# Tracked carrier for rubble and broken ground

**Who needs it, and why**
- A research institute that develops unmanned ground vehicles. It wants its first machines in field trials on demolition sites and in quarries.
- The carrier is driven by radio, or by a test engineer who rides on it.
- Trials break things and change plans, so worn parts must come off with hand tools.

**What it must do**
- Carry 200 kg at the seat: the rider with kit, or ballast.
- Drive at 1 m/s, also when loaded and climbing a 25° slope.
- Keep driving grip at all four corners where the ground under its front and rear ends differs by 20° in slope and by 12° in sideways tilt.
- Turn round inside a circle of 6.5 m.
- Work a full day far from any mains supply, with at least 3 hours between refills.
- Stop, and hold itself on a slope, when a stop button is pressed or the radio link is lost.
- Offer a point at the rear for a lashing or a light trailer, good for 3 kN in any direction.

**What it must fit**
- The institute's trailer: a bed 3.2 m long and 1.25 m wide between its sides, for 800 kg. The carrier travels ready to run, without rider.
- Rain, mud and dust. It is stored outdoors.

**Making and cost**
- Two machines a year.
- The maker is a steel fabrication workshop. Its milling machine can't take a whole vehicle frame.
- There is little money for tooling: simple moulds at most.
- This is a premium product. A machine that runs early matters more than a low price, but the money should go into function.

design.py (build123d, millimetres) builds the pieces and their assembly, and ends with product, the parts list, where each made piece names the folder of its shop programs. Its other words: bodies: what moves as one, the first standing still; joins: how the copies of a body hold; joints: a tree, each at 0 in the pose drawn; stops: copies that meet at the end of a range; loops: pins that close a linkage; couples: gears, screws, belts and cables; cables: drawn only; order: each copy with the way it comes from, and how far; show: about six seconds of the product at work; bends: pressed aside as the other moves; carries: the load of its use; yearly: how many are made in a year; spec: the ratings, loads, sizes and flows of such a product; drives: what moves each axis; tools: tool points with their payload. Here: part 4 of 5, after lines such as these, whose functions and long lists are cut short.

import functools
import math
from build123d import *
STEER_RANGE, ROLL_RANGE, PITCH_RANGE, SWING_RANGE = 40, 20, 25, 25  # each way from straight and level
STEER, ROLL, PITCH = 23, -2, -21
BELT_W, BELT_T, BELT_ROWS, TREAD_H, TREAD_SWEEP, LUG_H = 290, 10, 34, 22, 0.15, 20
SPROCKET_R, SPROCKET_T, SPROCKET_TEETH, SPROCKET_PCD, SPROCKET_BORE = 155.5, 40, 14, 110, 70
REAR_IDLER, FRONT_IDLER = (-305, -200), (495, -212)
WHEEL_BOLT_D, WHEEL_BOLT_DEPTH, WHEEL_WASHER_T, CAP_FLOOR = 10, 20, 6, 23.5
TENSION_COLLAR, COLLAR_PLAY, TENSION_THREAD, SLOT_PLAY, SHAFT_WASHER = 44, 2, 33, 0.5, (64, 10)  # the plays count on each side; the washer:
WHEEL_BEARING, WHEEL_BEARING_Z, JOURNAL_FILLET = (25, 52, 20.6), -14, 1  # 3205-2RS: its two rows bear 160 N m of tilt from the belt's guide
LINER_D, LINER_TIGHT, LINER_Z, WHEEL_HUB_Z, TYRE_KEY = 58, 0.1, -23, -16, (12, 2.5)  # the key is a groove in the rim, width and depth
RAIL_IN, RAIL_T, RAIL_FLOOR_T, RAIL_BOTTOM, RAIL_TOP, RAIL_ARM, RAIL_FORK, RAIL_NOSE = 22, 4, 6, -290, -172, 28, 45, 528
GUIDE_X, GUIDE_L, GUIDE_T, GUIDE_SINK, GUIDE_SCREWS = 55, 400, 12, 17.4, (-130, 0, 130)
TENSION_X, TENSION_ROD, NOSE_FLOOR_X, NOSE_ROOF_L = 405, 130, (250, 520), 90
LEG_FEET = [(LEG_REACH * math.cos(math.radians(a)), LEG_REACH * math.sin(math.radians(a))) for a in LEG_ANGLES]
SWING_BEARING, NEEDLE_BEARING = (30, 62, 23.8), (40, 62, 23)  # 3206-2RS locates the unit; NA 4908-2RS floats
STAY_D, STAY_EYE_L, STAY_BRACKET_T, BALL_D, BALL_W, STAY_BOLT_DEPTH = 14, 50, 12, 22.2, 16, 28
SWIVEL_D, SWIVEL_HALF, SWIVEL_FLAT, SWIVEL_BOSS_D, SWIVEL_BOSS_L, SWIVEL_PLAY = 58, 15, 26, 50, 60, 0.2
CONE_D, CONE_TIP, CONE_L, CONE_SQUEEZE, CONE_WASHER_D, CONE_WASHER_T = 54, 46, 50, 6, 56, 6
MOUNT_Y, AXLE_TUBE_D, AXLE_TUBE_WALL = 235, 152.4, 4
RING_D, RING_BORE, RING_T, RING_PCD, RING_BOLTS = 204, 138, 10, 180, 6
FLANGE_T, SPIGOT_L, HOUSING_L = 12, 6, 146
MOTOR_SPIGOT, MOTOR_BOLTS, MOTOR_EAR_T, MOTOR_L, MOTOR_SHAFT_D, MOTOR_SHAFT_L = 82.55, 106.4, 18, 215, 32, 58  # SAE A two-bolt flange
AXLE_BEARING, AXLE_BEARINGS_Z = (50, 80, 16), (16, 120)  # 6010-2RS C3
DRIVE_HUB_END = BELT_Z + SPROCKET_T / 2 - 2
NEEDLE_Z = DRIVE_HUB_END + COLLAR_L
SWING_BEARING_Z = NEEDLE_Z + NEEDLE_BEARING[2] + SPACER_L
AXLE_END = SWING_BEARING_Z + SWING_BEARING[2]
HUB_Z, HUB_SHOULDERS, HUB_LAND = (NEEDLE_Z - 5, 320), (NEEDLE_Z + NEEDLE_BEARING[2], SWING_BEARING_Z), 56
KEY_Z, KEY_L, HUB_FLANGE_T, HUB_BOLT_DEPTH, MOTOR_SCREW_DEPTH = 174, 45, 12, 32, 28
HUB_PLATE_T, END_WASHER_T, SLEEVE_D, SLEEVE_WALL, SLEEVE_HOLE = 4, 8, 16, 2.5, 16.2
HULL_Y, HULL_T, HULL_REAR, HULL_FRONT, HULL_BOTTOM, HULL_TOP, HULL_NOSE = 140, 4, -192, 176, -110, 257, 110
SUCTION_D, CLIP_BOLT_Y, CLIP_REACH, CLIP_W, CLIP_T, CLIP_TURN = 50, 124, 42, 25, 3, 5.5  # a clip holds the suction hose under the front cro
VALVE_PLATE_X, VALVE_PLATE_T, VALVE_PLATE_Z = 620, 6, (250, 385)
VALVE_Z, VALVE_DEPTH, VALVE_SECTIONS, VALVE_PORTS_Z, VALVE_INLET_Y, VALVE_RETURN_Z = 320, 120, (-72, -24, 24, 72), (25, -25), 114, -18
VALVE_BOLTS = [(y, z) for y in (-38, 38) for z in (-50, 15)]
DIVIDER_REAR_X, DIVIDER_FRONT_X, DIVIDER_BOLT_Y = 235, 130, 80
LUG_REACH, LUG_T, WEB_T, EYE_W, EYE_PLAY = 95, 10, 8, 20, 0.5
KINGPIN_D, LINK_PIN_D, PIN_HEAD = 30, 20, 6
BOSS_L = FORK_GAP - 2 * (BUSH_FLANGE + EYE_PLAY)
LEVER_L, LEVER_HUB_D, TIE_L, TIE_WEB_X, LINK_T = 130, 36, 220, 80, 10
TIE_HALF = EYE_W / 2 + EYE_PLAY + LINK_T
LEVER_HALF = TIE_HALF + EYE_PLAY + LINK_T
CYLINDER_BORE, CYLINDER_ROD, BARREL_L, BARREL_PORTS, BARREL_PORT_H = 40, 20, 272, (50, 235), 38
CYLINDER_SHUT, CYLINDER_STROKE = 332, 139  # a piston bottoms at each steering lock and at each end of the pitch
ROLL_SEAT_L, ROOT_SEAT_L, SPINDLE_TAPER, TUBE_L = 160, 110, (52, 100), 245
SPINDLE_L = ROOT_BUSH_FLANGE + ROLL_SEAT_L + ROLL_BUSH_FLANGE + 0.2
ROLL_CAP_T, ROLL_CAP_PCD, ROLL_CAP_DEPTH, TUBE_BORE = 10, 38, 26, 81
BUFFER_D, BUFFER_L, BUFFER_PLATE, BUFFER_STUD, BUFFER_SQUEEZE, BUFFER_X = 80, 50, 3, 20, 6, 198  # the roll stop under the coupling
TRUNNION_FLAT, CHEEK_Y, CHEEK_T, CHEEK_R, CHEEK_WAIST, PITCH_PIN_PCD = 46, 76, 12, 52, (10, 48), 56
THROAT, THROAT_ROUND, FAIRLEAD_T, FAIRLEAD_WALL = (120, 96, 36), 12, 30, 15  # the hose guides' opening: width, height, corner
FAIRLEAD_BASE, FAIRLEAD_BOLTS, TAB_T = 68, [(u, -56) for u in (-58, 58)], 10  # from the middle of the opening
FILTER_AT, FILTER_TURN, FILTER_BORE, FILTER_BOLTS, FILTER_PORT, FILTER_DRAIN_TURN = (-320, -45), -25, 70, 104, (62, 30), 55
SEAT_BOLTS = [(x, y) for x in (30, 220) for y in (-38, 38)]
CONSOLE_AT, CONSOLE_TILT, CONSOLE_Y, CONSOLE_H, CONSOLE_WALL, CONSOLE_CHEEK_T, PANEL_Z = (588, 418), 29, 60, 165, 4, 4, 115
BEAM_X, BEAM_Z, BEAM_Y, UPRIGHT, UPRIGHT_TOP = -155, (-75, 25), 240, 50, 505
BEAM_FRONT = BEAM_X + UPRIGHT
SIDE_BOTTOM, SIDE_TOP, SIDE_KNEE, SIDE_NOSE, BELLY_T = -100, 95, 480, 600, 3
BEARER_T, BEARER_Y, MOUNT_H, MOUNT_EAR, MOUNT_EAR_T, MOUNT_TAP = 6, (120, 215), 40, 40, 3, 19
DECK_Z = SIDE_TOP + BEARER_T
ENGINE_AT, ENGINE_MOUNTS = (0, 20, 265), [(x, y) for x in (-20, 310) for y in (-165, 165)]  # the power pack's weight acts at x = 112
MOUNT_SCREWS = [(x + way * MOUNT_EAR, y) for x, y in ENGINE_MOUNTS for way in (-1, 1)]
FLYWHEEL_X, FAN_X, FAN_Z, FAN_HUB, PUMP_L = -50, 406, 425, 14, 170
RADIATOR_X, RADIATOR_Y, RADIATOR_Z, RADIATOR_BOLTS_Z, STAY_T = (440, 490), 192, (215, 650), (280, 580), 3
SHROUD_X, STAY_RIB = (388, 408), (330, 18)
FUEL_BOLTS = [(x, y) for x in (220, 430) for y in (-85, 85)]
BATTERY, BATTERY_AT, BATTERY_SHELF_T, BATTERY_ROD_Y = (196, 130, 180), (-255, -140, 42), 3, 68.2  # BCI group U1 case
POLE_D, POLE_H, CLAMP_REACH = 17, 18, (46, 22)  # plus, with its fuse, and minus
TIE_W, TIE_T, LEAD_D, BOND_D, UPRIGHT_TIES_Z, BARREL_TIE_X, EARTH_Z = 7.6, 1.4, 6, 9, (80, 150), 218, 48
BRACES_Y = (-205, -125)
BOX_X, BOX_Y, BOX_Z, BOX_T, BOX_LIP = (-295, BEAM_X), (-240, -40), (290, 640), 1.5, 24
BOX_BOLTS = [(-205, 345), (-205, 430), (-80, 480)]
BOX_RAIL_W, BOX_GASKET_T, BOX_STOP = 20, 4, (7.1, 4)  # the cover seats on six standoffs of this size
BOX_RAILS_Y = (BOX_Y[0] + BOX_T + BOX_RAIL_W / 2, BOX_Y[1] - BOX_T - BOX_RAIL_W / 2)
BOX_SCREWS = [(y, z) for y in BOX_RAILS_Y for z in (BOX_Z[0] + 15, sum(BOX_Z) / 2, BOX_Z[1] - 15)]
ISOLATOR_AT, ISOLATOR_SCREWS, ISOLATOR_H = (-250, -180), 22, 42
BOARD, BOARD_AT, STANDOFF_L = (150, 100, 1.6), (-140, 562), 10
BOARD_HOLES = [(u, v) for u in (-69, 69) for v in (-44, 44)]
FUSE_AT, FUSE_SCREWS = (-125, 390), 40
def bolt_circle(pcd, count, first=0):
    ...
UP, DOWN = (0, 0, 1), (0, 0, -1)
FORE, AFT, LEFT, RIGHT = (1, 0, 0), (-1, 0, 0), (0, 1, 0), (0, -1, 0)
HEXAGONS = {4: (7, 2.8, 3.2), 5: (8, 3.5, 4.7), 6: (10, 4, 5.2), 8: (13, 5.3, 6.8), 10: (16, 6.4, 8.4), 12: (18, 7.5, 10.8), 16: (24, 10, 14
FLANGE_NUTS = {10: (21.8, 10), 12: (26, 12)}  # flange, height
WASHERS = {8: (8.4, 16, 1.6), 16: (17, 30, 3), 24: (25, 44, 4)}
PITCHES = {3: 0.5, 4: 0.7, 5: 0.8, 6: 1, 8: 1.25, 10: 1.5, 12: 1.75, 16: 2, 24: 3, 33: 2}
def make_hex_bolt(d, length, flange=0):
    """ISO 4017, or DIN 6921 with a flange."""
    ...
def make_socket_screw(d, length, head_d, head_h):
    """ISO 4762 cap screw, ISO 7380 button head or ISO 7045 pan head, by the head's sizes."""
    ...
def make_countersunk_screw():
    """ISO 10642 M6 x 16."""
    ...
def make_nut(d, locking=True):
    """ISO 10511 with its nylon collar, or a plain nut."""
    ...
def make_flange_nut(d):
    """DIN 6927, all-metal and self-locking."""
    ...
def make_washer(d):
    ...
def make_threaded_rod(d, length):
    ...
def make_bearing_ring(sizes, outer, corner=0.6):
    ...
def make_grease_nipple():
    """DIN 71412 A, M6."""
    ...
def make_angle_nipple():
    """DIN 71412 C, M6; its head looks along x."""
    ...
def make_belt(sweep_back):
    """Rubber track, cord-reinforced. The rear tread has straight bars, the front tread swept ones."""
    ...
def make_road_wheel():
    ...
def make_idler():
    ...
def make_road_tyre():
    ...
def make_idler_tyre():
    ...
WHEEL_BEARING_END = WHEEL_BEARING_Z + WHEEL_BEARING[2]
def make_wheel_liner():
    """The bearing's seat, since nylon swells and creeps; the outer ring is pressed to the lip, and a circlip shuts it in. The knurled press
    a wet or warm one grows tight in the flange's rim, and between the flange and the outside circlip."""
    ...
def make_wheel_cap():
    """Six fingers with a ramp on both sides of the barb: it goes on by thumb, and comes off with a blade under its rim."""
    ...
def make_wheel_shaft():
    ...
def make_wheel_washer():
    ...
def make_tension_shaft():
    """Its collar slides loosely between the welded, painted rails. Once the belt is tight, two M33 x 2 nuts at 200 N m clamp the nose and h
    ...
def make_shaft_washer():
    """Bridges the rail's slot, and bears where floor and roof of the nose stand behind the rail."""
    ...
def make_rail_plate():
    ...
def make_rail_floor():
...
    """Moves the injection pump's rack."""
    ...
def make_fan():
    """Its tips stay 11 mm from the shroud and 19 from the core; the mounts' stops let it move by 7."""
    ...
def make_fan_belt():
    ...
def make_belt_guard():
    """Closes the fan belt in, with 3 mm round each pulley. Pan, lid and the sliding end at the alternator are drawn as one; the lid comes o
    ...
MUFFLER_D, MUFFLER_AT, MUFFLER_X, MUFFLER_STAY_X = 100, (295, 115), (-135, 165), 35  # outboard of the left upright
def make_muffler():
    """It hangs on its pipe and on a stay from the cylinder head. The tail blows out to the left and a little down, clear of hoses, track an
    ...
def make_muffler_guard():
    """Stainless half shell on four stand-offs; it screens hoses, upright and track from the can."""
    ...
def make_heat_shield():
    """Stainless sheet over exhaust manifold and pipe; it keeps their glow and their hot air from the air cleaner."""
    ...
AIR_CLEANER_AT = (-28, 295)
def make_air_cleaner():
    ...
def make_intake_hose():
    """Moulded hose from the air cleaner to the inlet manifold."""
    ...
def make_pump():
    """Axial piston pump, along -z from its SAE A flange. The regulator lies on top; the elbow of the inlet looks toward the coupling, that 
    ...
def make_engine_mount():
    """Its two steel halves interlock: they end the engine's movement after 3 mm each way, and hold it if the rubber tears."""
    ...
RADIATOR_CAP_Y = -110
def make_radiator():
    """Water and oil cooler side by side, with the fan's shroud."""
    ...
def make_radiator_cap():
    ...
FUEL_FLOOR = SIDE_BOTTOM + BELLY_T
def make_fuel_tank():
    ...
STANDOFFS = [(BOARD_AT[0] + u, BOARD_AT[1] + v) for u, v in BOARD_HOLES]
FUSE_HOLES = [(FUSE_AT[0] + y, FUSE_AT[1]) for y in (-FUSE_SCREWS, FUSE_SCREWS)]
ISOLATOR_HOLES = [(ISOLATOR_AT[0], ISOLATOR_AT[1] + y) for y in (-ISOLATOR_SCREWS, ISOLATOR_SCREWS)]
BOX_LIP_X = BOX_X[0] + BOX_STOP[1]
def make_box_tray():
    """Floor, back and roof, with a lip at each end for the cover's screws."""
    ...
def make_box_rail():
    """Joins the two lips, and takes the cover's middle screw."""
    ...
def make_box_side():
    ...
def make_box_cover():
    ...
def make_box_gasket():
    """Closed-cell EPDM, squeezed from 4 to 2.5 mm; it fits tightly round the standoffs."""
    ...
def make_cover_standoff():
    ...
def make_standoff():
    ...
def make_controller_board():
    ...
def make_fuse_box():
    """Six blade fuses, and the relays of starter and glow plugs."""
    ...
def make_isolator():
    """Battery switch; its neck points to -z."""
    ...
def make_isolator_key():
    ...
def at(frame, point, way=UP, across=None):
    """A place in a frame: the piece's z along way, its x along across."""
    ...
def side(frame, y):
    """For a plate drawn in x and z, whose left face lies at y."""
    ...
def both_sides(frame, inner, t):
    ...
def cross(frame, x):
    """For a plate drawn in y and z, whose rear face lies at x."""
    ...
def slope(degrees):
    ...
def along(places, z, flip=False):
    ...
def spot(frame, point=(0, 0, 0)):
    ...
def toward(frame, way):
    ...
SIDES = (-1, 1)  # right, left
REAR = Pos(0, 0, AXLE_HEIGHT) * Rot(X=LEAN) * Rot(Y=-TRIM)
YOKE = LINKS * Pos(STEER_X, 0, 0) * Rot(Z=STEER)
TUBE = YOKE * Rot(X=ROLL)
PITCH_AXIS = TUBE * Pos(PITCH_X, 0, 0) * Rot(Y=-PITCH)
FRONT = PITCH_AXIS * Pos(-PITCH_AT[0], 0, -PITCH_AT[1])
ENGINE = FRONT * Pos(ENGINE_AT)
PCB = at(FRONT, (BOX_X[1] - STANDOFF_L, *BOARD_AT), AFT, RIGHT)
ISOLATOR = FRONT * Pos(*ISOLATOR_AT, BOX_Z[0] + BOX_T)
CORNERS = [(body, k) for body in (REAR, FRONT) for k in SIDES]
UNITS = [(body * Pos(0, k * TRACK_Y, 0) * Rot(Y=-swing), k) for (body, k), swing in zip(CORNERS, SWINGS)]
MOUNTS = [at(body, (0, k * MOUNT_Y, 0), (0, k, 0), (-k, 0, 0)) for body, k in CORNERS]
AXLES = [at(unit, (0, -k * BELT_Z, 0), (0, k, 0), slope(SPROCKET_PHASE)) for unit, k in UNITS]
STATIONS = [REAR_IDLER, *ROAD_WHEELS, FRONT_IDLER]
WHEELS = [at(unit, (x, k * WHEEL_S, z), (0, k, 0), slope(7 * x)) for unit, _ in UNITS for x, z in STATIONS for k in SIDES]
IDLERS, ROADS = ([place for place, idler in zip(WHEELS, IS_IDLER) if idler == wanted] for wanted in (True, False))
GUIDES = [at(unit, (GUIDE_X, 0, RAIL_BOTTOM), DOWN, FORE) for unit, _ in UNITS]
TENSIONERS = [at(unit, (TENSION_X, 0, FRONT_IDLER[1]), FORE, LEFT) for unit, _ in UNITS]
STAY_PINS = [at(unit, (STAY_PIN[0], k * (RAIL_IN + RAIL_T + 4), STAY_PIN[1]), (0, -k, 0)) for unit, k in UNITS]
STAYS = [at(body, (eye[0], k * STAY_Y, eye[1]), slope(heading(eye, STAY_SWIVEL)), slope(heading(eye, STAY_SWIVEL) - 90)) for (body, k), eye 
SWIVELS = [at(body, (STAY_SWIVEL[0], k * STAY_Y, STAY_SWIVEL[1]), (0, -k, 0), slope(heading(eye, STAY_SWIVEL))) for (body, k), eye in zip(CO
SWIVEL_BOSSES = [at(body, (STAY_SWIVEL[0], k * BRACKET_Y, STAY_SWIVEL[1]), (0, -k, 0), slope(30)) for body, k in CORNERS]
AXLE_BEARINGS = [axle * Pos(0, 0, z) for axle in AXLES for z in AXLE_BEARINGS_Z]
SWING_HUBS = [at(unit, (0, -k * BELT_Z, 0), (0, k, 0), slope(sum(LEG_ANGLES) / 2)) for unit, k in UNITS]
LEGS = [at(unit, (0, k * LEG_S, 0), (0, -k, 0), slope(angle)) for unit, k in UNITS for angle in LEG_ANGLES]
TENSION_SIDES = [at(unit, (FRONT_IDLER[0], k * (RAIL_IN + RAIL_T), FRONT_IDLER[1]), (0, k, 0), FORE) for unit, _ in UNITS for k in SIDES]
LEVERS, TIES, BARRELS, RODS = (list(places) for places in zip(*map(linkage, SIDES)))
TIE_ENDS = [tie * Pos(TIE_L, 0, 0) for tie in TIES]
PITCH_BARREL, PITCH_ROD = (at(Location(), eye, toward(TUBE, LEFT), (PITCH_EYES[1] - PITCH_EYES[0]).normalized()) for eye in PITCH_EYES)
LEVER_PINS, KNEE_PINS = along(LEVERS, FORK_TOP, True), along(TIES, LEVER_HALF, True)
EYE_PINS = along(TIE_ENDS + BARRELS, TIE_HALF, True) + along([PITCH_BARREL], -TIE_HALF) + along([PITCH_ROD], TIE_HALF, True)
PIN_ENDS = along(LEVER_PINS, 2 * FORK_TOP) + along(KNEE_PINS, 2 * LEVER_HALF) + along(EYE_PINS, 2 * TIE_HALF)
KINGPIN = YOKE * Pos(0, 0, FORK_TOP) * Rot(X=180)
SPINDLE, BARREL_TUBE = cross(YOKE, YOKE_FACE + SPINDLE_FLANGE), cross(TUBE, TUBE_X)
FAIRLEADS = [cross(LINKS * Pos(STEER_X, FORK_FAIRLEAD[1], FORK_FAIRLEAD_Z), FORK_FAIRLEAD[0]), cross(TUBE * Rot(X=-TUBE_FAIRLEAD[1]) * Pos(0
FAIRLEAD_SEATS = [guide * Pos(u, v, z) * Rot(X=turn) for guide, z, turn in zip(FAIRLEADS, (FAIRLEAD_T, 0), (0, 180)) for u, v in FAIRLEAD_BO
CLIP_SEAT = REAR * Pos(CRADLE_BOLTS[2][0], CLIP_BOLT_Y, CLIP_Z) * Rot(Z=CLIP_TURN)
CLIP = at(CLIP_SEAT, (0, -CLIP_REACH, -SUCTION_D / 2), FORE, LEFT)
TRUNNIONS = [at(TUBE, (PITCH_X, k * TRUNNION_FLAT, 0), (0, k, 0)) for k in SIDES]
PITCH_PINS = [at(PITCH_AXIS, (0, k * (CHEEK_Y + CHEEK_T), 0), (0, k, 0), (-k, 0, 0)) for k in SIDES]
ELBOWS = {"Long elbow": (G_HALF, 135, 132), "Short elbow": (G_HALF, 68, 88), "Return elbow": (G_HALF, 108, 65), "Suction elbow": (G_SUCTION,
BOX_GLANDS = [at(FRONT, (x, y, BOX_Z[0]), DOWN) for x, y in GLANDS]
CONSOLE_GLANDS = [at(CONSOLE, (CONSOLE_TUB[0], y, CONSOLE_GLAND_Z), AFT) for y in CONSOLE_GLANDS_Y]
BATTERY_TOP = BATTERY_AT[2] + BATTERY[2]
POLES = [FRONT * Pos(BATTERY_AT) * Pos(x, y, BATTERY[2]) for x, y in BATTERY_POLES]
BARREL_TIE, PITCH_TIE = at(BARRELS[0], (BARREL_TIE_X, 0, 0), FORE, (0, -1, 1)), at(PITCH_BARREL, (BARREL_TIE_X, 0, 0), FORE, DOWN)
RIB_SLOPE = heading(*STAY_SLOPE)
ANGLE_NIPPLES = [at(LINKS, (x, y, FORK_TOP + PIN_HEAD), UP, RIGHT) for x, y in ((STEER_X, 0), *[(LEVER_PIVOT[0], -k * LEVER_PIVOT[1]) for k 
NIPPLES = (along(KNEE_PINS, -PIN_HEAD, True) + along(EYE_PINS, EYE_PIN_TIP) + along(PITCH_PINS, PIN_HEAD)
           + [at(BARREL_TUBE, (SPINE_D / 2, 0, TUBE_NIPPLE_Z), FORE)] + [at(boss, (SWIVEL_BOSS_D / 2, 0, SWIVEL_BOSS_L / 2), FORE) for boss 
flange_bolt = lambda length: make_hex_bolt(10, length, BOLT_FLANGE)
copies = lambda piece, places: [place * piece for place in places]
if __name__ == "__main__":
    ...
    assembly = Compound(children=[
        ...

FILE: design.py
        SPINDLE * Pos(0, 0, SPINDLE_L) * make_roll_cap(),  # Roll cap-1
        *copies(flange_bolt(30), [SPINDLE * Pos(u, v, SPINDLE_L + ROLL_CAP_T) for u, v in ROLL_CAP_BOLTS]),  # Roll cap bolt
        BARREL_TUBE * make_coupling_tube(),  # Coupling tube-1
        BARREL_TUBE * Pos(0, 0, TUBE_L) * make_tube_plug(),  # Tube plug-1
        BARREL_TUBE * Rot(X=180) * make_root_bush(),  # Root bush-1

        BARREL_TUBE * Pos(0, 0, ROLL_SEAT_L) * make_roll_bush(),  # Roll bush-1
        cross(TUBE, BUFFER_X - BUFFER_D / 2) * make_roll_wedge(),  # Roll wedge-1
        *copies(make_hose_guide(), FAIRLEADS),  # Hose guide
        FAIRLEADS[0] * Pos(0, 0, -TAB_T) * make_fork_tab(),  # Fork tab-1
        FAIRLEADS[1] * Pos(0, 0, FAIRLEAD_T) * make_tube_tab(),  # Tube tab-1
        *copies(make_washer(8), FAIRLEAD_SEATS),  # Guide washer
        *copies(make_hex_bolt(8, 40), along(FAIRLEAD_SEATS, WASHERS[8][2])),  # Guide bolt
        CLIP * make_hose_clip(),  # Hose clip-1
        CLIP_SEAT * Rot(X=180) * make_hex_bolt(8, 16),  # Clip bolt-1
        cross(REAR, VALVE_PLATE_X - 1) * make_hose_hoop(),  # Hose hoop-1
        *copies(make_trunnion(), TRUNNIONS),  # Trunnion
        *copies(make_pivot_bush(), along([YOKE], -BOSS_L / 2, True) + along([YOKE], BOSS_L / 2) + along(TRUNNIONS, TRUNNION_L)),  # Pivot bush
        KINGPIN * make_kingpin(),  # Kingpin-1
        KINGPIN * Pos(0, 0, 2 * FORK_TOP) * make_washer(24),  # Kingpin washer-1
        KINGPIN * Pos(0, 0, 2 * FORK_TOP + WASHERS[24][2]) * make_nut(24),  # Kingpin nut-1
        *copies(make_pitch_pin(), PITCH_PINS),  # Pitch pin
        *copies(make_socket_screw(8, 16, 13, 8), [pin * Pos(u, v, PIN_HEAD) for pin in PITCH_PINS for u, v in PITCH_PIN_SCREWS]),  # Pitch pin screw
        *copies(make_lever_hub(), along(LEVERS, -BOSS_L / 2)),  # Lever hub
        *copies(make_lever_plate(), [lever * Pos(0, 0, z) for lever in LEVERS for z in (-LEVER_HALF, LEVER_HALF - LINK_T)]),  # Lever plate
        *copies(make_lever_bush(), [lever * Rot(X=turn) * Pos(0, 0, BOSS_L / 2) for lever in LEVERS for turn in (180, 0)]),  # Lever bush
        *copies(make_tie_plate(), [tie * Pos(0, 0, z) for tie in TIES for z in (-TIE_HALF, TIE_HALF - LINK_T)]),  # Tie plate
        *copies(make_tie_web(), [side(tie * Pos(TIE_WEB_X, 0, 0), LINK_T / 2) for tie in TIES]),  # Tie web
        *copies(make_tie_bush(), [tie * Pos(0, 0, z) for tie in TIES for z in (-TIE_HALF, TIE_HALF - LINK_T)]),  # Tie bush
        *copies(make_lug_bush(), along(TIE_ENDS, -EYE_W / 2)),  # Lug bush
        *copies(make_cylinder_barrel(), BARRELS + [PITCH_BARREL]),  # Cylinder barrel
        *copies(make_cylinder_rod(), RODS + [PITCH_ROD]),  # Cylinder rod
        *copies(make_lever_pin(), LEVER_PINS),  # Lever pin
        *copies(make_knee_pin(), KNEE_PINS),  # Knee pin
        *copies(make_eye_pin(), EYE_PINS),  # Eye pin
        *copies(make_washer(16), PIN_ENDS),  # Pin washer
        *copies(make_nut(16), along(PIN_ENDS, WASHERS[16][2])),  # Pin nut
        *copies(make_grease_nipple(), NIPPLES),  # Grease nipple
        *copies(make_angle_nipple(), ANGLE_NIPPLES),  # Angle nipple

        at(FRONT, (BEAM_X + UPRIGHT / 2, -BEAM_Y, sum(BEAM_Z) / 2), LEFT, FORE) * make_beam(),  # Beam-1
        *copies(make_beam_cap(), [at(FRONT, (BEAM_X + UPRIGHT / 2, k * BEAM_Y, sum(BEAM_Z) / 2), (0, k, 0), (-k, 0, 0)) for k in SIDES]),  # Beam cap
        *copies(make_upright(), [FRONT * Pos(BEAM_X + UPRIGHT / 2, k * UPRIGHT_Y, BEAM_Z[1]) for k in SIDES]),  # Upright
        *copies(make_upright_cap(), [FRONT * Pos(BEAM_X + UPRIGHT / 2, k * UPRIGHT_Y, UPRIGHT_TOP) for k in SIDES]),  # Upright cap
        at(FRONT, (BEAM_X + UPRIGHT / 2, UPRIGHT - BEAM_Y, YOKE_BAR_Z), LEFT, FORE) * make_top_bar(),  # Top bar-1
        *copies(make_pitch_cheek(), both_sides(PITCH_AXIS, CHEEK_Y, CHEEK_T)),  # Pitch cheek
        *copies(make_pitch_arm(), both_sides(FRONT, TIE_HALF - LUG_T, LUG_T)),  # Pitch arm
        *copies(make_front_side(), both_sides(FRONT, HULL_IN, HULL_T)),  # Front side
        FRONT * make_belly(),  # Belly-1
        *copies(make_bearer(), [FRONT * Pos(0, 0, DECK_Z) * Rot(X=180), FRONT * Pos(0, 0, SIDE_TOP)]),  # Bearer
        *copies(make_radiator_stay(), both_sides(FRONT, RADIATOR_Y, STAY_T)),  # Radiator stay
        *copies(make_stay_rib(), [at(FRONT, (STAY_SLOPE[0][0], k * (RADIATOR_Y + STAY_RIB[1] / 2), STAY_SLOPE[0][1]), slope(RIB_SLOPE - 90), slope(RIB_SLOPE)) for k in SIDES]),  # Stay rib
        FRONT * make_battery_shelf(),  # Battery shelf-1
        side(FRONT, SHELF_SIDES[0]) * make_shelf_edge(),  # Shelf edge-1
        *copies(make_shelf_brace(), [side(FRONT, y) for y in BRACES_Y]),  # Shelf brace
        FRONT * Pos(BATTERY_AT) * make_battery(),  # Battery-1
        FRONT * Pos(*BATTERY_AT[:2], BATTERY_TOP) * make_battery_bar(),  # Battery bar-1
        *copies(make_threaded_rod(6, 205), [FRONT * Pos(x, y, BATTERY_TOP + 14) for x, y in BATTERY_RODS]),  # Battery rod
        *copies(make_nut(6), [at(FRONT, (x, y, z), way) for z, way in ((SHELF_UNDER, DOWN), (BATTERY_TOP + 4, UP)) for x, y in BATTERY_RODS]),  # Battery nut
        POLES[0] * make_pole_clamp(CLAMP_REACH[0]),  # Fused clamp-1
        POLES[1] * make_pole_clamp(CLAMP_REACH[1]),  # Pole clamp-1
        *copies(make_cable_tie(ROUND_UPRIGHT), [FRONT * Pos(BEAM_X + UPRIGHT / 2, -UPRIGHT_Y, z) for z in UPRIGHT_TIES_Z]),  # Upright tie
        *copies(make_cable_tie(ROUND_BARREL), [BARREL_TIE, PITCH_TIE]),  # Barrel tie
        ENGINE * make_engine(),  # Engine-1
        at(ENGINE, ALTERNATOR_AT, FORE) * make_alternator(),  # Alternator-1
        at(ENGINE, GOVERNOR_AT, RIGHT, FORE) * make_governor(),  # Governor-1
        at(ENGINE, (FAN_X, 0, FAN_Z - ENGINE_AT[2]), FORE) * make_fan(),  # Fan-1
        cross(ENGINE, 368) * make_fan_belt(),  # Fan belt-1
        cross(ENGINE, 362) * make_belt_guard(),  # Belt guard-1
        ENGINE * make_muffler(),  # Muffler-1
        cross(ENGINE * Pos(0, *MUFFLER_AT), 0) * make_muffler_guard(),  # Muffler guard-1
        ENGINE * make_heat_shield(),  # Heat shield-1
        at(ENGINE, (AIR_CLEANER_AT[0], 0, AIR_CLEANER_AT[1]), LEFT, FORE) * make_air_cleaner(),  # Air cleaner-1
        ENGINE * make_intake_hose(),  # Intake hose-1
        cross(ENGINE, FLYWHEEL_X) * make_pump(),  # Pump-1
        *copies(make_socket_screw(10, 30, 16, 10), [at(ENGINE, (FLYWHEEL_X - 14, y, z), AFT) for y, z in PUMP_EARS]),  # Pump screw
        *copies(make_engine_mount(), [FRONT * Pos(x, y, DECK_Z) for x, y in ENGINE_MOUNTS]),  # Engine mount
        *copies(flange_bolt(25), [FRONT * Pos(x, y, DECK_Z + MOUNT_H + FOOT_T) for x, y in ENGINE_MOUNTS]),  # Mount bolt
        *copies(make_hex_bolt(8, 12), [FRONT * Pos(x, y, DECK_Z + MOUNT_EAR_T) for x, y in MOUNT_SCREWS]),  # Mount screw
        FRONT * make_radiator(),  # Radiator-1
        FRONT * Pos(RADIATOR_MID, RADIATOR_CAP_Y, RADIATOR_Z[1] + 42) * make_radiator_cap(),  # Radiator cap-1
        *copies(make_hex_bolt(8, 16), [at(FRONT, (RADIATOR_MID, k * (RADIATOR_Y + STAY_T), z), (0, k, 0)) for k in SIDES for z in RADIATOR_BOLTS_Z]),  # Radiator bolt
        FRONT * make_fuel_tank(),  # Fuel tank-1
        *copies(make_hex_bolt(8, 16), [at(FRONT, (x, y, SIDE_BOTTOM), DOWN) for x, y in FUEL_BOLTS]),  # Fuel tank bolt

        FRONT * make_box_tray(),  # Box tray-1
        *copies(make_box_rail(), [cross(FRONT * Pos(0, y, sum(BOX_Z) / 2), BOX_LIP_X) for y in BOX_RAILS_Y]),  # Box rail
        *copies(make_box_side(), [side(FRONT, y) for y in (BOX_Y[0] + BOX_T, BOX_Y[1])]),  # Box side
        cross(FRONT, (BOX_X[0] + BOX_T + BOX_LIP_X - BOX_GASKET_T) / 2) * make_box_gasket(),  # Box gasket-1
        cross(FRONT, BOX_X[0]) * make_box_cover(),  # Box cover-1
        *copies(make_cover_standoff(), [at(FRONT, (BOX_LIP_X + BOX_T, y, z), AFT) for y, z in BOX_SCREWS]),  # Cover standoff
        *copies(make_socket_screw(4, 6, 7.6, 2.2), [at(FRONT, (BOX_X[0], y, z), AFT) for y, z in BOX_SCREWS]),  # Cover screw
        *copies(make_hex_bolt(5, 8), [at(FRONT, (BOX_X[1] - BOX_T, y, z), AFT) for y, z in BOX_BOLTS]),  # Box bolt
        at(FRONT, (BEAM_FRONT, -UPRIGHT_Y, EARTH_Z), FORE) * make_hex_bolt(8, 12),  # Earth bolt-1
        *copies(make_standoff(), [at(FRONT, (BOX_X[1], y, z), AFT) for y, z in STANDOFFS]),  # Standoff
        PCB * make_controller_board(),  # Controller board-1
        *copies(make_socket_screw(3, 6, 5.6, 2.4), [PCB * Pos(u, v, BOARD[2]) for u, v in BOARD_HOLES]),  # Board screw
        at(FRONT, (BOX_X[1] - BOX_T, *FUSE_AT), AFT, RIGHT) * make_fuse_box(),  # Fuse box-1
        *copies(make_socket_screw(4, 8, 7.6, 2.2), [at(FRONT, (BOX_X[1], y, z), FORE) for y, z in FUSE_HOLES]),  # Fuse box screw
        ISOLATOR * make_isolator(),  # Isolator-1
        ISOLATOR * make_isolator_key(),  # Isolator key-1
        *copies(make_socket_screw(4, 8, 7.6, 2.2), [at(FRONT, (x, y, BOX_Z[0]), DOWN) for x, y in ISOLATOR_HOLES]),  # Isolator screw
        *copies(make_gland(), BOX_GLANDS + CONSOLE_GLANDS),  # Gland
        *copies(make_gland_nut(), along(BOX_GLANDS, -BOX_T, True) + along(CONSOLE_GLANDS, -CONSOLE_WALL, True)),  # Gland nut

        *copies(make_track_motor(), MOUNTS),  # Track motor
        *copies(make_motor_shaft(), AXLES),  # Motor shaft
        *copies(make_socket_screw(12, 40, 18, 12), [at(mount, (u, v, -SPIGOT_L - MOTOR_EAR_T), DOWN) for mount in MOUNTS for u, v in MOTOR_EARS]),  # Motor screw
        *copies(make_axle_housing(), MOUNTS),  # Axle housing
        *copies(flange_bolt(25), [at(body, (x, k * (MOUNT_Y + FLANGE_T), z), (0, k, 0)) for body, k in CORNERS for x, z in bolt_circle(RING_PCD, RING_BOLTS)[1:-2]]),  # Housing bolt
        *copies(make_bearing_ring(AXLE_BEARING, True), AXLE_BEARINGS),  # Axle bearing outer
        *copies(make_bearing_ring(AXLE_BEARING, False), AXLE_BEARINGS),  # Axle bearing inner
        *copies(make_bearing_spacer(), along(AXLES, AXLE_BEARINGS_Z[0] + AXLE_BEARING[2])),  # Bearing spacer
        *copies(make_shaft_seal(), along(MOUNTS, HOUSING_L - 8)),  # Shaft seal
        *copies(make_axle(), AXLES),  # Axle
        *copies(make_hub_key(), [axle * Pos(KEY_FLOOR, 0, KEY_Z) for axle in AXLES]),  # Hub key
        *copies(make_drive_hub(), AXLES),  # Drive hub
        *copies(make_sprocket(), along(AXLES, SPROCKET_FACE)),  # Sprocket
        *copies(make_sprocket_sleeve(), [axle * Pos(u, v, SPROCKET_FACE) for axle in AXLES for u, v in SPROCKET_BOLTS]),  # Sprocket sleeve
        *copies(make_hub_plate(), along(AXLES, SPROCKET_FACE + SPROCKET_T)),  # Hub plate
        *copies(flange_bolt(55), [axle * Pos(u, v, SPROCKET_FACE + SPROCKET_T + HUB_PLATE_T) for axle in AXLES for u, v in SPROCKET_BOLTS]),  # Sprocket bolt
        *copies(make_axle_collar(), along(AXLES, DRIVE_HUB_END)),  # Axle collar
        *copies(make_axle_spacer(), along(AXLES, HUB_SHOULDERS[0])),  # Axle spacer
        *copies(make_bearing_ring(NEEDLE_BEARING, True), along(AXLES, NEEDLE_Z)),  # Needle bearing outer
        *copies(make_bearing_ring(NEEDLE_BEARING, False), along(AXLES, NEEDLE_Z)),  # Needle bearing inner
        *copies(make_bearing_ring(SWING_BEARING, True), along(AXLES, SWING_BEARING_Z)),  # Swing bearing outer
        *copies(make_bearing_ring(SWING_BEARING, False), along(AXLES, SWING_BEARING_Z)),  # Swing bearing inner
        *copies(make_end_washer(), along(AXLES, AXLE_END) + along(SWIVELS, SWIVEL_TOP)),  # End washer
        *copies(make_hex_bolt(12, 30), along(AXLES, AXLE_END + END_WASHER_T)),  # Hub bolt

        *copies(make_swing_hub(), SWING_HUBS),  # Swing hub
        *copies(make_circlip(), [place for hub in SWING_HUBS for place in along([hub], NEEDLE_Z, True) + along([hub], AXLE_END)]),  # Circlip
        *copies(make_hub_cap(), along(SWING_HUBS, HUB_Z[1])),  # Hub cap
        *copies(make_frame_leg(), LEGS),  # Frame leg
        *copies(make_leg_socket(), [at(leg, LEG_PATH[0], FORE) for leg in LEGS]),  # Leg socket
        *copies(make_rail_plate(), [place for unit, k in UNITS for place in both_sides(unit, RAIL_IN, RAIL_T)[::k]]),  # Rail plate
        *copies(make_rail_floor(), along(GUIDES, -RAIL_FLOOR_T)),  # Rail floor
        *copies(make_rail_spacer(), [at(unit, (x, -RAIL_IN, z), LEFT) for unit, _ in UNITS for x, z in LEG_FEET]),  # Rail spacer
        *copies(make_tension_block(), TENSIONERS),  # Tension block
        *copies(make_nose_floor(), [unit * Pos(0, 0, FRONT_IDLER[1] - RAIL_ARM) for unit, _ in UNITS]),  # Nose floor
        *copies(make_nose_roof(), [unit * Pos(x, 0, FRONT_IDLER[1] + NOSE_HALF) for unit, _ in UNITS for x in (NOSE_FLOOR_X[0], NOSE_FLOOR_X[1] - NOSE_ROOF_L)]),  # Nose roof
        *copies(make_track_guide(), GUIDES),  # Track guide
        *copies(make_countersunk_screw(), [guide * Pos(x, 0, GUIDE_T - 2) for guide in GUIDES for x in GUIDE_SCREWS]),  # Guide screw
        *copies(make_wheel_shaft(), [at(unit, (x, 0, z), LEFT, FORE) for unit, _ in UNITS for x, z in STATIONS[:-1]]),  # Wheel shaft
        *copies(make_tension_shaft(), [at(unit, (FRONT_IDLER[0], 0, FRONT_IDLER[1]), LEFT, FORE) for unit, _ in UNITS]),  # Tension shaft
        *copies(make_threaded_rod(12, TENSION_ROD), along(TENSIONERS, FRONT_IDLER[0] + 12 - TENSION_X)),  # Tension rod
        *copies(make_nut(12, False), [place for block in TENSIONERS for place in (block * Pos(0, 0, 8), block * Rot(X=180))]),  # Tension nut
        *copies(make_shaft_washer(), TENSION_SIDES),  # Shaft washer
        *copies(make_nut(TENSION_THREAD, False), along(TENSION_SIDES, SHAFT_WASHER[1])),  # Shaft nut
        *copies(make_idler(), IDLERS),  # Idler
        *copies(make_idler_tyre(), IDLERS),  # Idler tyre
        *copies(make_road_wheel(), ROADS),  # Road wheel
        *copies(make_road_tyre(), ROADS),  # Road tyre
        *copies(make_wheel_liner(), WHEELS),  # Wheel liner
        *copies(make_liner_circlip(), along(WHEELS, WHEEL_HUB_Z, True)),  # Liner circlip
        *copies(make_bearing_ring(WHEEL_BEARING, True), along(WHEELS, WHEEL_BEARING_Z)),  # Wheel bearing outer
        *copies(make_bearing_ring(WHEEL_BEARING, False, JOURNAL_FILLET), along(WHEELS, WHEEL_BEARING_Z)),  # Wheel bearing inner
        *copies(make_wheel_circlip(), along(WHEELS, WHEEL_BEARING_END)),  # Wheel circlip
        *copies(make_wheel_washer(), along(WHEELS, WHEEL_BEARING_END)),  # Wheel washer
        *copies(make_hex_bolt(WHEEL_BOLT_D, 20), along(WHEELS, WHEEL_BEARING_END + WHEEL_WASHER_T)),  # Wheel bolt
        *copies(make_wheel_cap(), WHEELS),  # Wheel cap
        *copies(make_belt(0), [side(unit, 0) for unit, _ in UNITS[:2]]),  # Rear belt
        *copies(make_belt(TREAD_SWEEP), [side(unit, 0) for unit, _ in UNITS[2:]]),  # Front belt

        *copies(make_stay_pin(), STAY_PINS),  # Stay pin
        *copies(make_rod_end(), STAYS),  # Rod end
        *copies(make_rod_end_ball(), along(STAY_PINS, STAY_PIN_L + BALL_W / 2)),  # Rod end ball
        *copies(make_hex_bolt(12, 35), along(STAY_PINS, STAY_PIN_L + BALL_W)),  # Stay bolt
        *copies(make_stay_rod(), along(STAYS, STAY_START)),  # Stay rod
        *copies(make_rubber_cone(), [place for stay in STAYS for place in along([stay], STAY_START + CONE_WASHER_T) + along([stay], STAY_END - CONE_WASHER_T, True)]),  # Rubber cone
        *copies(make_cone_washer(), [stay * Pos(0, 0, z) for stay in STAYS for z in (STAY_START, STAY_END - CONE_WASHER_T)]),  # Cone washer
        *copies(make_flange_nut(12), [place for stay in STAYS for place in along([stay], STAY_START, True) + along([stay], STAY_END)]),  # Cone nut
        *copies(make_swivel(), SWIVELS),  # Swivel
        *copies(make_flange_nut(12), along(SWIVELS, SWIVEL_TOP + END_WASHER_T)),  # Stay nut
        *copies(make_stay_bracket(), [both_sides(body, MOUNT_Y + FLANGE_T, STAY_BRACKET_T)[k > 0] for body, k in CORNERS]),  # Stay bracket
        *copies(make_swivel_boss(), SWIVEL_BOSSES),  # Swivel boss
        *copies(make_pivot_bush(), [place for boss in SWIVEL_BOSSES for place in along([boss], 0, True) + along([boss], SWIVEL_BOSS_L)]),  # Pivot bush
        *copies(flange_bolt(35), [at(body, (x, k * BRACKET_Y, z), (0, k, 0)) for body, k in CORNERS for x, z in STAY_BOLTS]),  # Bracket bolt
    ])


# ---- Pieces
def thread(male, d, start, end, pitch=None):
    return {"male": male, "d": d, "pitch": pitch or PITCHES[d], "from": list(start), "to": list(end)}


def tapped(d, spots, z0, z1):
    return [thread(False, d, (u, v, z0), (u, v, z1)) for u, v in spots]


def made(material, finish, *names):
    return {name: {"folder": name.lower().replace(" ", "_"), "material": material, "finish": finish} for name in names}


def bought(what, *names, **more):
    return {name: {"bought": what, **more} for name in names}

def flange_bolts(length, *names):
    return bought(f"hexagon flange bolt DIN 6921 M10x{length}, class 10.9", *names, finish=ZINC, material="steel", threads=[thread(True, 10, (0, 0, 0), (0, 0, -length))])


def pipe_thread(male, size, z0, z1):
    return thread(male, size[0], (0, 0, z0), (0, 0, z1), size[1])


def adaptor(name, size, grams):
    _, length, _, height, _ = FITTINGS[size]
    return bought(f"straight adaptor {PIPE_NAMES[size]} with sealing ring and 60 degree cone, ISO 8434-6", name, finish=ZINC, material="steel", grams=grams,
                  threads=[pipe_thread(True, size, 0, -length), pipe_thread(True, size, height, height + length)])


def elbow(name):
    size, reach, drop = ELBOWS[name]
    _, length, _, height, _ = FITTINGS[size]
    return bought(f"swaged hose elbow 90 degrees with swivel nut {PIPE_NAMES[size]}, ISO 8434-6, {reach} x {drop}", name, finish=ZINC, material="steel", grams=round(size[0] * (reach + drop) / 18),
                  threads=[pipe_thread(False, size, height + 2, height + length)])


def flange_nuts(d, name):
    return bought(f"self-locking flange nut DIN 6927 M{d}, class 10", name, finish=ZINC, material="steel", threads=tapped(d, [(0, 0)], 0, FLANGE_NUTS[d][1]))


def ball_bearings(what, name, grams):
    return {**bought(what, f"{name} outer", finish="steel", grams=0.6 * grams), **bought(what, f"{name} inner", finish="steel", grams=0.4 * grams)}


S355, S235, SHAFT_STEEL, BRONZE = "structural steel S355", "mild steel S235", "alloy steel 42CrMo4", "phosphor bronze"
PALE, BOX_GREY, BLACK, ZINC, RUBBER, BLACK_PLASTIC = "#d3d9d6 paint", "#bcc7d0 paint", "#1d1e22 paint", "zinc steel", "#3a3938 rubber", "#24252b plastic"
DIESEL = ("water-cooled three-cylinder diesel engine, 719 cm3, 14.9 kW at 3600 rpm, with electronic CAN governor and its senders, glow plugs, starter, stop solenoid, "
          "12 V 40 A alternator, fan, bolted belt guard, air cleaner, muffler, heat shields, and SAE A pump adapter with coupling")
MOTOR = "orbital hydraulic motor 200 cm3, 369 N m at 14 MPa, 450 N m at 17.5 MPa, with CAN speed sensor and a spring-applied disc brake with its own release port, SAE A flange"
DIVIDER = "gear flow divider, two sections, 40 L/min, with reliefs, overcentre valves, a brake shuttle on their valve side, a hand-pump port, and a normally open bypass valve 12 V 10 W"
CYLINDER = f"hydraulic cylinder {CYLINDER_BORE}/{CYLINDER_ROD} x {CYLINDER_STROKE}, 21 MPa, with spherical eyes, wiper, load-holding valves and CAN position sensor"
VALVE_BANK = "load-sensing proportional valve bank, four sections with motor spools and 12 V CAN actuators, 17.5 MPa limit, 19 MPa shock reliefs and cooler bypass"
SADDLE, FILTER_UNIT = "bucket saddle: steel pan with vinyl-covered foam cushion", "tank-top return filter 10 micron with breather, level and temperature sensor"
COOLER, SWITCH = "combined radiator and oil cooler with shroud and cap", "battery isolator switch 12 V 250 A with key, and a 50 A cube fuse on its second outlet"
BUFFER = f"buffer {BUFFER_D} x {BUFFER_L}, polyurethane rubber 90 Shore A, bonded to a steel plate with an M12 stud"
ROD_END = "rod end ISO 12240-4, size 12 K, maintenance-free, female M12"
PANEL_THREAD = [thread(True, 22, (0, 0, 0), (0, 0, -16), 1)]
PIPE_NAMES = {G_HALF: "G1/2", G_SUCTION: "G1 1/2"}

pieces = {
    **made(S235, PALE, "Hull side", "Hull floor", "Bulkhead", "Post", "Post cap", "Spine shelf", "Shelf web", "Valve strut", "Valve plate", "Tank tray", "Tray cleat", "Tray rim"),
    **made(S355, PALE, "Crossbar", "Console cheek", "Tray end", "Tow loop"),
    **made(S235, PALE, "Tank side", "Tank back", "Tank front", "Tank baffle", "Tank boss", "Suction boss", "Port boss", "Hatch ring", "Hatch", "Filter ring"),
    **made(S235, PALE, "Beam cap", "Upright cap", "Front side", "Belly", "Bearer", "Battery shelf", "Shelf edge", "Shelf brace", "Battery bar"),
    **made(S355, PALE, "Spine", "Axle tube", "Axle ring", "Anchor lug", "Cylinder lug", "Fork root", "Fork plate", "Fork web", "Fork box", "Beam", "Upright", "Top bar", "Pitch cheek", "Pitch arm"),
    **made(S355, PALE, "Yoke boss", "Yoke plate", "Yoke lug", "Roll spindle", "Coupling tube", "Fork tab", "Tube tab", "Trunnion", "Lever hub", "Lever plate", "Tie plate", "Tie web"),
    **made(S235, BLACK, "Rear cradle strut", "Front cradle strut", "Radiator stay", "Stay rib", "Hose hoop"),
    **made(S355, BLACK, "Cradle base", "Cradle top", "Frame leg", "Rail floor", "Rail spacer", "Tension block", "Swing hub", "Rail plate", "Wheel shaft", "Stay pin", "Stay bracket", "Hub plate"),
    **made(S355, BLACK, "Leg socket", "Nose floor", "Nose roof", "Swivel boss", "Cone washer", "Roll wedge", "Buffer jaws", "Jaw hanger"),
    **made(SHAFT_STEEL, ZINC, "Kingpin", "Lever pin", "Knee pin", "Eye pin", "Stay rod", "Swivel"),
    **made(SHAFT_STEEL, PALE, "Pitch pin"),
    **made(SHAFT_STEEL, "blackened steel", "Axle", "Drive hub"),
    **made(S355, ZINC, "Tension shaft", "Bearing spacer", "Axle collar", "Axle spacer", "Sprocket sleeve", "Shaft washer", "Roll cap"),
    **made("wear steel 450 HB", "blackened steel", "End washer", "Wheel washer"),
    **made(BRONZE, "bronze", "Pivot bush", "Lever bush", "Lug bush", "Tie bush", "Roll bush", "Root bush"),
    **made("aluminium 6061-T6", "black anodised aluminium", "Axle housing", "Wheel liner"),
    **made("aluminium 5052-H32", "#6d6a70 paint", "Rating plate", "Console panel"),
    **made("steel DC01", BOX_GREY, "Box tray", "Box rail", "Box side", "Box cover"),
    **made("PA6", BLACK_PLASTIC, "Idler", "Road wheel", "Wheel cap"),
    **made("HDPE", BLACK_PLASTIC, "Sprocket", "Track guide"),
    **made("HDPE", "#55565c plastic", "Hose guide"),
    **made("PA12", "#383b44 plastic", "Console"),
    **made("rubber NR", RUBBER, "Idler tyre", "Road tyre"),
    **made("rubber NBR", "black rubber", "Hatch gasket", "Filter gasket", "Tray mat"),
    **made("foam", "black rubber", "Box gasket"),
    **made("FR4", "green", "Controller board"),
    **bought("rubber track belt 290 wide, 34 lugs at 71.6 pitch, cord-reinforced, bar tread", "Rear belt", finish="#4b4844 rubber", material="rubber", grams=12000),
    **bought("rubber track belt 290 wide, 34 lugs at 71.6 pitch, cord-reinforced, swept tread", "Front belt", finish="#4b4844 rubber", material="rubber", grams=12000),
    **bought(MOTOR, "Track motor", finish=BLACK, material="ductile iron", grams=10000),
    **bought(MOTOR, "Motor shaft", finish="steel", material="steel", grams=1000),
    **bought(CYLINDER, "Cylinder barrel", finish=PALE, material="steel", grams=2500),
    **bought(CYLINDER, "Cylinder rod", finish="chrome", material="steel", grams=1000),
    **bought(DIESEL, "Engine", finish="#26272b paint", material="cast iron", grams=63000,
             threads=[thread(False, 10, (FLYWHEEL_X, y, z), (FLYWHEEL_X + 22, y, z)) for y, z in PUMP_EARS]),
    **bought(DIESEL, "Alternator", finish="#6a6e76 paint", material="aluminium", grams=3200),
    **bought(DIESEL, "Governor", finish="#6a6e76 paint", material="aluminium", grams=600),
    **bought(DIESEL, "Fan", finish=BLACK_PLASTIC, material="PP", grams=400),
    **bought(DIESEL, "Fan belt", finish="black rubber", material="rubber", grams=90),
    **bought(DIESEL, "Belt guard", finish="#2c2c30 paint", material="steel", grams=910),
    **bought(DIESEL, "Muffler", finish="#2c2c30 paint", material="steel", grams=3500),
    **bought(DIESEL, "Heat shield", finish="#2c2c30 paint", material="stainless steel 304", grams=275),
    **bought(DIESEL, "Muffler guard", finish="#2c2c30 paint", material="stainless steel 304", grams=390),
    **bought(DIESEL, "Air cleaner", finish=BLACK_PLASTIC, material="PP", grams=1100),
    **bought(DIESEL, "Intake hose", finish="#2b2b2f rubber", material="rubber", grams=240),
    **bought(COOLER, "Radiator", finish="#2c2d31 paint", material="aluminium", grams=9000,
             threads=[thread(False, 8, (RADIATOR_MID, k * RADIATOR_Y, z), (RADIATOR_MID, k * (RADIATOR_Y - 16), z)) for k in SIDES for z in RADIATOR_BOLTS_Z]),
    **bought(COOLER, "Radiator cap", finish=ZINC, material="steel", grams=80),
    **bought("load-sensing axial piston pump 18 cm3, 21 MPa, with torque limiter set to 36 N m, SAE A flange", "Pump", finish=BLACK, material="cast iron", grams=12000),
    **bought("failsafe rubber engine mount 50 x 40 with two-hole flange and M10 tapped hole, stopped at 3 mm each way", "Engine mount", finish="black rubber", material="steel", grams=290,
             threads=tapped(10, [(0, 0)], MOUNT_H, MOUNT_H - MOUNT_TAP)),
    **bought("diesel fuel tank 13 L with filler cap and pick-up", "Fuel tank", finish=BLACK_PLASTIC, material="HDPE", grams=2200, threads=tapped(8, FUEL_BOLTS, FUEL_FLOOR, FUEL_FLOOR + 16)),
    **bought(VALVE_BANK, "Valve block", finish=PALE, material="cast iron", grams=19000,
             threads=[thread(False, 8, (0, y, z), (18, y, z)) for y, z in VALVE_BOLTS]
             + [thread(False, G_HALF[0], (VALVE_DEPTH, y, z), (VALVE_DEPTH - 16, y, z), G_HALF[1]) for y in (*VALVE_SECTIONS, VALVE_INLET_Y) for z in VALVE_PORTS_Z]),
    **bought(VALVE_BANK, "Valve actuator", finish=BLACK_PLASTIC, material="PA6-GF30", grams=900),
    **bought(VALVE_BANK, "Valve lever", finish=BLACK_PLASTIC, material="steel", grams=120),
    **bought(DIVIDER, "Flow divider", finish="aluminium", material="aluminium", grams=3900, threads=tapped(8, [(0, k * DIVIDER_BOLT_Y) for k in SIDES], 0, 18)),
    **bought(FILTER_UNIT, "Return filter", finish="#b4bccb paint", material="aluminium", grams=1300,
             threads=[thread(False, G_HALF[0], (FILTER_PORT[0], 0, FILTER_PORT[1]), (FILTER_PORT[0] - 16, 0, FILTER_PORT[1]), G_HALF[1])]),
    **bought(FILTER_UNIT, "Breather", finish=BLACK_PLASTIC, material="PA6", grams=40),
    **elbow("Long elbow"), **elbow("Short elbow"), **elbow("Return elbow"), **elbow("Suction elbow"), **adaptor("Port adaptor", G_HALF, 75), **adaptor("Suction adaptor", G_SUCTION, 330),
    **bought("magnetic drain plug DIN 908 G1/2 with sealing ring", "Drain plug", finish=ZINC, material="steel", threads=[pipe_thread(True, G_HALF, 0, -14)]),
    **bought("oil sight glass G1/2 with sealing ring", "Sight glass", finish="aluminium", material="aluminium", threads=[pipe_thread(True, G_HALF, 0, -10)]),
    **bought("grease nipple DIN 71412 A M6", "Grease nipple", finish=ZINC, material="steel", threads=[thread(True, 6, (0, 0, 0), (0, 0, -5.5))]),
    **bought("grease nipple DIN 71412 C M6, 90 degrees", "Angle nipple", finish=ZINC, material="steel", threads=[thread(True, 6, (0, 0, 0), (0, 0, -5.5))]),
    **bought(f"hose clip DIN 3016, {SUCTION_D} x {CLIP_W}, rubber-lined", "Hose clip", finish="black rubber", material="steel", grams=60),
    **bought("ribbed tube plug for an 81 mm bore", "Tube plug", finish=BLACK_PLASTIC, material="LDPE", flexible=True),
    **bought("push-in hub cap for a 62 mm bore", "Hub cap", finish=BLACK_PLASTIC, material="LDPE", flexible=True),
    **bought(SADDLE, "Saddle pan", finish="#131317 paint", material="steel", grams=3800, threads=tapped(8, SEAT_BOLTS, 0, 16)),
    **bought(SADDLE, "Saddle cushion", finish="#3d3e45 plastic", material="foam", grams=1200),
    **bought("lead-acid starter battery 12 V 32 Ah, group U1", "Battery", finish="#3c3d42 plastic", material="PP", grams=9500),
    **bought("battery clamp with 200 A terminal fuse and boot", "Fused clamp", finish="#8c2a22 rubber", material="brass", grams=140),
    **bought("battery clamp with boot", "Pole clamp", finish="black rubber", material="brass", grams=80),
    **bought("cable tie 7.6 x 300, black nylon", "Upright tie", "Barrel tie", finish=BLACK_PLASTIC, material="PA6", flexible=True),
    **bought("fuse box 12 V, six blade fuses, with 40 A starter relay and 40 A glow relay", "Fuse box", finish=BLACK_PLASTIC, material="PA6", grams=220, threads=tapped(4, [(k * FUSE_SCREWS, 0) for k in SIDES], 0, 10)),
    **bought(SWITCH, "Isolator", finish=BLACK_PLASTIC, material="PA6", grams=130, threads=tapped(4, [(0, k * ISOLATOR_SCREWS) for k in SIDES], 0, 10)),
    **bought(SWITCH, "Isolator key", finish="#c0281e plastic", material="PA6", grams=8),
    **bought("radio remote-control receiver 12 V with CAN and two stop contacts", "Receiver", finish=BLACK_PLASTIC, material="PA6", grams=350),
    **bought("emergency stop button 22 mm, latching, two break contacts, 12 V 10 A", "Stop button", finish="#c0281e plastic", material="PA6", grams=60, threads=PANEL_THREAD),
    **bought("key switch 22 mm, off - run - start, 12 V 10 A", "Key switch", finish="chrome", material="zinc", grams=70, threads=PANEL_THREAD),
    **bought("Hall joystick 22 mm, two axes, 12 V, CAN", "Joystick", finish=BLACK_PLASTIC, material="PA6", grams=60, threads=PANEL_THREAD),
    **bought("panel ring nut M22 x 1", "Panel nut", finish=BLACK_PLASTIC, material="PA6", threads=[thread(False, 22, (0, 0, 0), (0, 0, 6), 1)]),
    **bought("GLAND M16", "Gland", finish="#9b9a9a plastic"),
    **bought("gland lock nut M16 x 1.5", "Gland nut", finish="brass", material="brass", threads=[thread(False, 16, (0, 0, 0), (0, 0, 3), 1.5)]),
    **ball_bearings("double-row angular contact bearing 3205-2RS, 25 x 52 x 20.6", "Wheel bearing", 180),
    **ball_bearings("ball bearing 6010-2RS C3, 50 x 80 x 16", "Axle bearing", 260),
    **ball_bearings("double-row angular contact bearing 3206-2RS C3, 30 x 62 x 23.8", "Swing bearing", 290),
    **ball_bearings("needle roller bearing NA 4908-2RS C3, 40 x 62 x 23", "Needle bearing", 250),
    **bought("circlip DIN 472 62 x 2", "Circlip", finish="blackened steel", material="spring steel", flexible=True),
    **bought("circlip DIN 472 52 x 2", "Wheel circlip", finish="blackened steel", material="spring steel", flexible=True),
    **bought("circlip DIN 471 58 x 2, stainless", "Liner circlip", finish="steel", material="stainless spring steel 301", flexible=True),
    **bought("radial shaft seal 58 x 80 x 8, NBR", "Shaft seal", finish="black rubber", material="rubber NBR", grams=30),
    **bought("parallel key DIN 6885 A 12 x 8 x 45", "Hub key", finish="steel", material="steel C45"),
    **bought(ROD_END, "Rod end ball", finish="steel", material="steel", grams=25),
    **bought(ROD_END, "Rod end", finish=ZINC, material="steel", grams=95, threads=tapped(12, [(0, 0)], STAY_EYE_L, 26)),
    **bought(f"conical buffer {CONE_D} x {CONE_L}, polyurethane rubber 90 Shore A, for a 14 mm rod", "Rubber cone", finish="black rubber", material="TPU"),
    **bought(BUFFER, "Roll buffer", finish="black rubber", material="TPU"),
    **bought(BUFFER, "Buffer stud", finish="blackened steel", material="steel", threads=[thread(True, 12, (0, 0, 0), (0, 0, -BUFFER_STUD))]),
    **bought("rubber grommet for a 25 mm hole, bore 19", "Grommet", finish="black rubber", material="rubber NBR"),
    **flange_bolts(25, "Mount bolt", "Housing bolt"), **flange_bolts(30, "Roll cap bolt"), **flange_bolts(35, "Bracket bolt"), **flange_bolts(55, "Sprocket bolt"),
    **bought("ISO4017 M8x16", "Tank bolt", "Hatch bolt", "Saddle bolt", "Radiator bolt", "Fuel tank bolt", "Clip bolt"),
    **bought("ISO4017 M8x20", "Filter bolt", "Cradle bolt", "Valve bolt", "Divider bolt"), **bought("ISO4017 M8x40", "Guide bolt"), **bought("ISO7089 M8", "Guide washer"),
    **bought("ISO4017 M5x8", "Box bolt"), **bought("ISO4017 M8x12", "Earth bolt", "Mount screw"), **bought("ISO4017 M10x20", "Wheel bolt"), **bought("ISO4017 M12x30", "Hub bolt"), **bought("ISO4017 M12x35", "Stay bolt"),
    **bought("ISO4762 M12x40", "Motor screw"), **bought("ISO4762 M10x30", "Pump screw"), **bought("ISO4762 M8x16", "Pitch pin screw"), **bought("ISO4762 M4x45", "Receiver screw"),
    **bought("ISO7380 M4x6", "Cover screw"), **bought("ISO7380 M4x8", "Fuse box screw", "Isolator screw"), **bought("ISO7380 M5x16", "Console screw"),
    **bought("ISO7045 M3x6", "Board screw"), **bought("ISO10642 M6x16", "Guide screw"), **bought("TAPPING 2.9x9.5", "Panel screw"),
    **bought("ISO7040 M24", "Kingpin nut"), **bought("ISO7089 M24", "Kingpin washer"), **bought("ISO7040 M16", "Pin nut"), **bought("ISO7089 M16", "Pin washer"),
    **flange_nuts(12, "Cone nut"), **flange_nuts(12, "Stay nut"),
    **bought("thin nut ISO 8675 M33 x 2", "Shaft nut", finish=ZINC, material="steel", threads=tapped(TENSION_THREAD, [(0, 0)], 0, HEXAGONS[TENSION_THREAD][2])),
    **bought("ISO7040 M6", "Battery nut"), **bought("ISO7040 M5", "Console nut"), **bought("ISO10511 M4", "Receiver nut"),
    **bought("ISO4032 M12", "Tension nut"), **bought("STANDOFF M4x4", "Cover standoff"), **bought("STANDOFF M3x10", "Standoff"),
    **bought(f"ROD M12x{TENSION_ROD}", "Tension rod"), **bought("ROD M6x205", "Battery rod"),
}


# ---- Bodies, joints, joins and the order of assembly
def of(name, *numbers):
    return [f"{name}-{n}" for n in numbers or (1,)]


def every(name, count):
    return of(name, *range(1, count + 1))


def firsts(*names):
    return [f"{name}-1" for name in names]


def joined(kind, copy, *others):
    return [[copy, other, kind] for other in others]


def put(names, frame=None, way=UP, travel=100):
    names = [names] if isinstance(names, str) else names
    return {"put": names, "from": toward(frame, way), "travel": travel} if frame else {"put": names}


def put_along(names, frame, *moves):
    return {"put": [names] if isinstance(names, str) else names, "path": [toward(frame, move) for move in moves]}


def hinge(name, on, moves, frame, way=UP, **more):
    return {"name": name, "type": "hinge", "on": on, "moves": moves, "at": spot(frame), "axis": toward(frame, way), **more}


def either_way(reach, now):
    return [-reach - now, reach - now]


def pinned(number):
    """Washer and nut of a link pin."""
    return of("Pin washer", number) + of("Pin nut", number)


def nipple(number):
    """That of a link pin. Those of the lever pins are angled, like the kingpin's."""
    return of("Angle nipple", number + 1) if number < 3 else of("Grease nipple", number - 2)


def pin_steps(pin, number, place):
    washer, nut = pinned(number)
    return [put(pin, place, DOWN, 160), put(washer, place, UP, 40), put(nut, place, UP, 40), put(nipple(number), place, UP if "Eye" in pin else DOWN, 20)]


def ram(name, on, barrel, rod, at_barrel, at_rod, meets):
    """A cylinder: the barrel swings on one body, the rod slides in it and is pinned to another."""
    length = (at_rod.position - at_barrel.position).length
    bodies[f"{name} barrel"], bodies[f"{name} rod"] = [barrel], [rod]
    joints.append(hinge(f"{name} barrel", on, f"{name} barrel", at_barrel, range=[-30, 30]))
    joints.append({"name": f"{name} stroke", "type": "slide", "on": f"{name} barrel", "moves": f"{name} rod", "at": spot(at_rod), "axis": toward(at_barrel, FORE),
                   "range": [CYLINDER_SHUT - length, CYLINDER_SHUT + CYLINDER_STROKE - length]})
    loops.append({"between": [f"{name} rod", meets], "at": spot(at_rod), "axis": toward(at_rod, UP)})


BOX_PARTS = (firsts("Box tray", "Box gasket", "Box cover", "Controller board", "Fuse box", "Isolator", "Isolator key") + every("Box rail", 2) + every("Box side", 2) + every("Cover standoff", 6) + every("Cover screw", 6) + every("Box bolt", 3)
             + every("Standoff", 4) + every("Board screw", 4) + every("Fuse box screw", 2) + every("Isolator screw", 2) + every("Gland", 7) + every("Gland nut", 7))
ENGINE_PARTS = firsts("Engine", "Alternator", "Governor", "Fan", "Fan belt", "Belt guard", "Muffler", "Muffler guard", "Heat shield", "Air cleaner", "Intake hose")
bodies = {
    "rear": every("Hull side", 2),
    "yoke": (firsts("Yoke boss", "Yoke lug", "Roll spindle", "Roll cap", "Jaw hanger", "Buffer jaws") + every("Roll cap bolt", 4)
             + [copy for name in ("Yoke plate", "Pivot bush", "Lug bush", "Roll buffer", "Buffer stud") for copy in every(name, 2)]),
    "coupling": (firsts("Coupling tube", "Tube tab", "Tube plug", "Root bush", "Roll bush", "Roll wedge") + every("Trunnion", 2) + of("Pivot bush", 3, 4) + every("Cylinder lug", 2)
                 + of("Eye pin", 6) + pinned(10) + nipple(10) + of("Grease nipple", 11) + of("Hose guide", 2) + of("Guide washer", 3, 4) + of("Guide bolt", 3, 4)),
    "front": (firsts("Beam", "Top bar", "Belly", "Battery shelf", "Shelf edge", "Battery", "Battery bar", "Fused clamp", "Pole clamp", "Earth bolt", "Pump", "Radiator", "Radiator cap", "Fuel tank") + ENGINE_PARTS + BOX_PARTS
              + [copy for name in ("Beam cap", "Upright", "Upright cap", "Pitch cheek", "Pitch arm", "Front side", "Bearer", "Radiator stay", "Stay rib", "Shelf brace", "Battery rod", "Upright tie", "Pump screw", "Pitch pin") for copy in every(name, 2)]
              + [copy for name in ("Battery nut", "Engine mount", "Mount bolt", "Radiator bolt", "Fuel tank bolt") for copy in every(name, 4)]
              + every("Mount screw", 8) + every("Pitch pin screw", 6) + of("Axle tube", 2) + of("Axle ring", 3, 4) + of("Flow divider", 2) + of("Divider bolt", 3, 4) + of("Eye pin", 5) + pinned(9)
              + nipple(9) + of("Grease nipple", 9, 10)),
}
joints = [  # roll and swings are free: the ground under the tracks sets them
    hinge("steer", "rear", "yoke", YOKE, range=either_way(STEER_RANGE, STEER)),
    hinge("roll", "yoke", "coupling", YOKE, FORE, range=either_way(ROLL_RANGE, ROLL), holds_by="load"),
    hinge("pitch", "coupling", "front", PITCH_AXIS, RIGHT, range=either_way(PITCH_RANGE, PITCH)),
]
stops = [{"joint": "roll", "at": end, "between": [buffer, "Roll wedge-1"]} for end, buffer in zip(joints[1]["range"], every("Roll buffer", 2))]
stops += [{"joint": "steer", "at": end, "between": of("Cylinder rod", n) + of("Cylinder barrel", n)} for n, end in enumerate(joints[0]["range"], 1)]
stops += [{"joint": "pitch", "at": end, "between": ["Cylinder rod-3", "Cylinder barrel-3"]} for end in joints[2]["range"]]
bends = [[buffer, "Roll wedge-1"] for buffer in every("Roll buffer", 2)]
loops, couples = [], []  # the ranges of barrels, levers, tie rods and swivels are only bounds: their loops set how far they turn
ram("pitch", "front", "Cylinder barrel-3", "Cylinder rod-3", PITCH_BARREL, PITCH_ROD, "coupling")

# At 14 MPa a cylinder pushes with 17.6 kN and pulls with 13.2 kN. Rated is the least torque in the range; peak is the same at the valve bank's limit of 17.5 MPa.
drives = [
    {"joint": "steer", "by": ["Cylinder barrel-1", "Cylinder rod-1"], "rated": 2250, "peak": 2800, "speed": 20, "brake": True},
    {"joint": "pitch", "by": ["Cylinder barrel-3", "Cylinder rod-3"], "rated": 1500, "peak": 1850, "speed": 15, "brake": True},
]

# Welds are MAG fillets, TIG on the control box; those of the oil tank are continuous and leak-tested.
# Screws in tapped metal go in with threadlocker, which isn't listed
joins = [
    *[join for n in (1, 2) for join in joined("weld", f"Hull side-{n}", "Hull floor-1", "Bulkhead-1", "Axle tube-1", *of("Post", n, n + 2))],
    *[[f"Axle ring-{n}", f"Axle tube-{(n + 1) // 2}", "weld"] for n in (1, 2, 3, 4)],
    *[join for n in (1, 2, 3, 4) for join in joined("weld", f"Post-{n}", f"Post cap-{n}", f"Crossbar-{(n + 1) // 2}")],
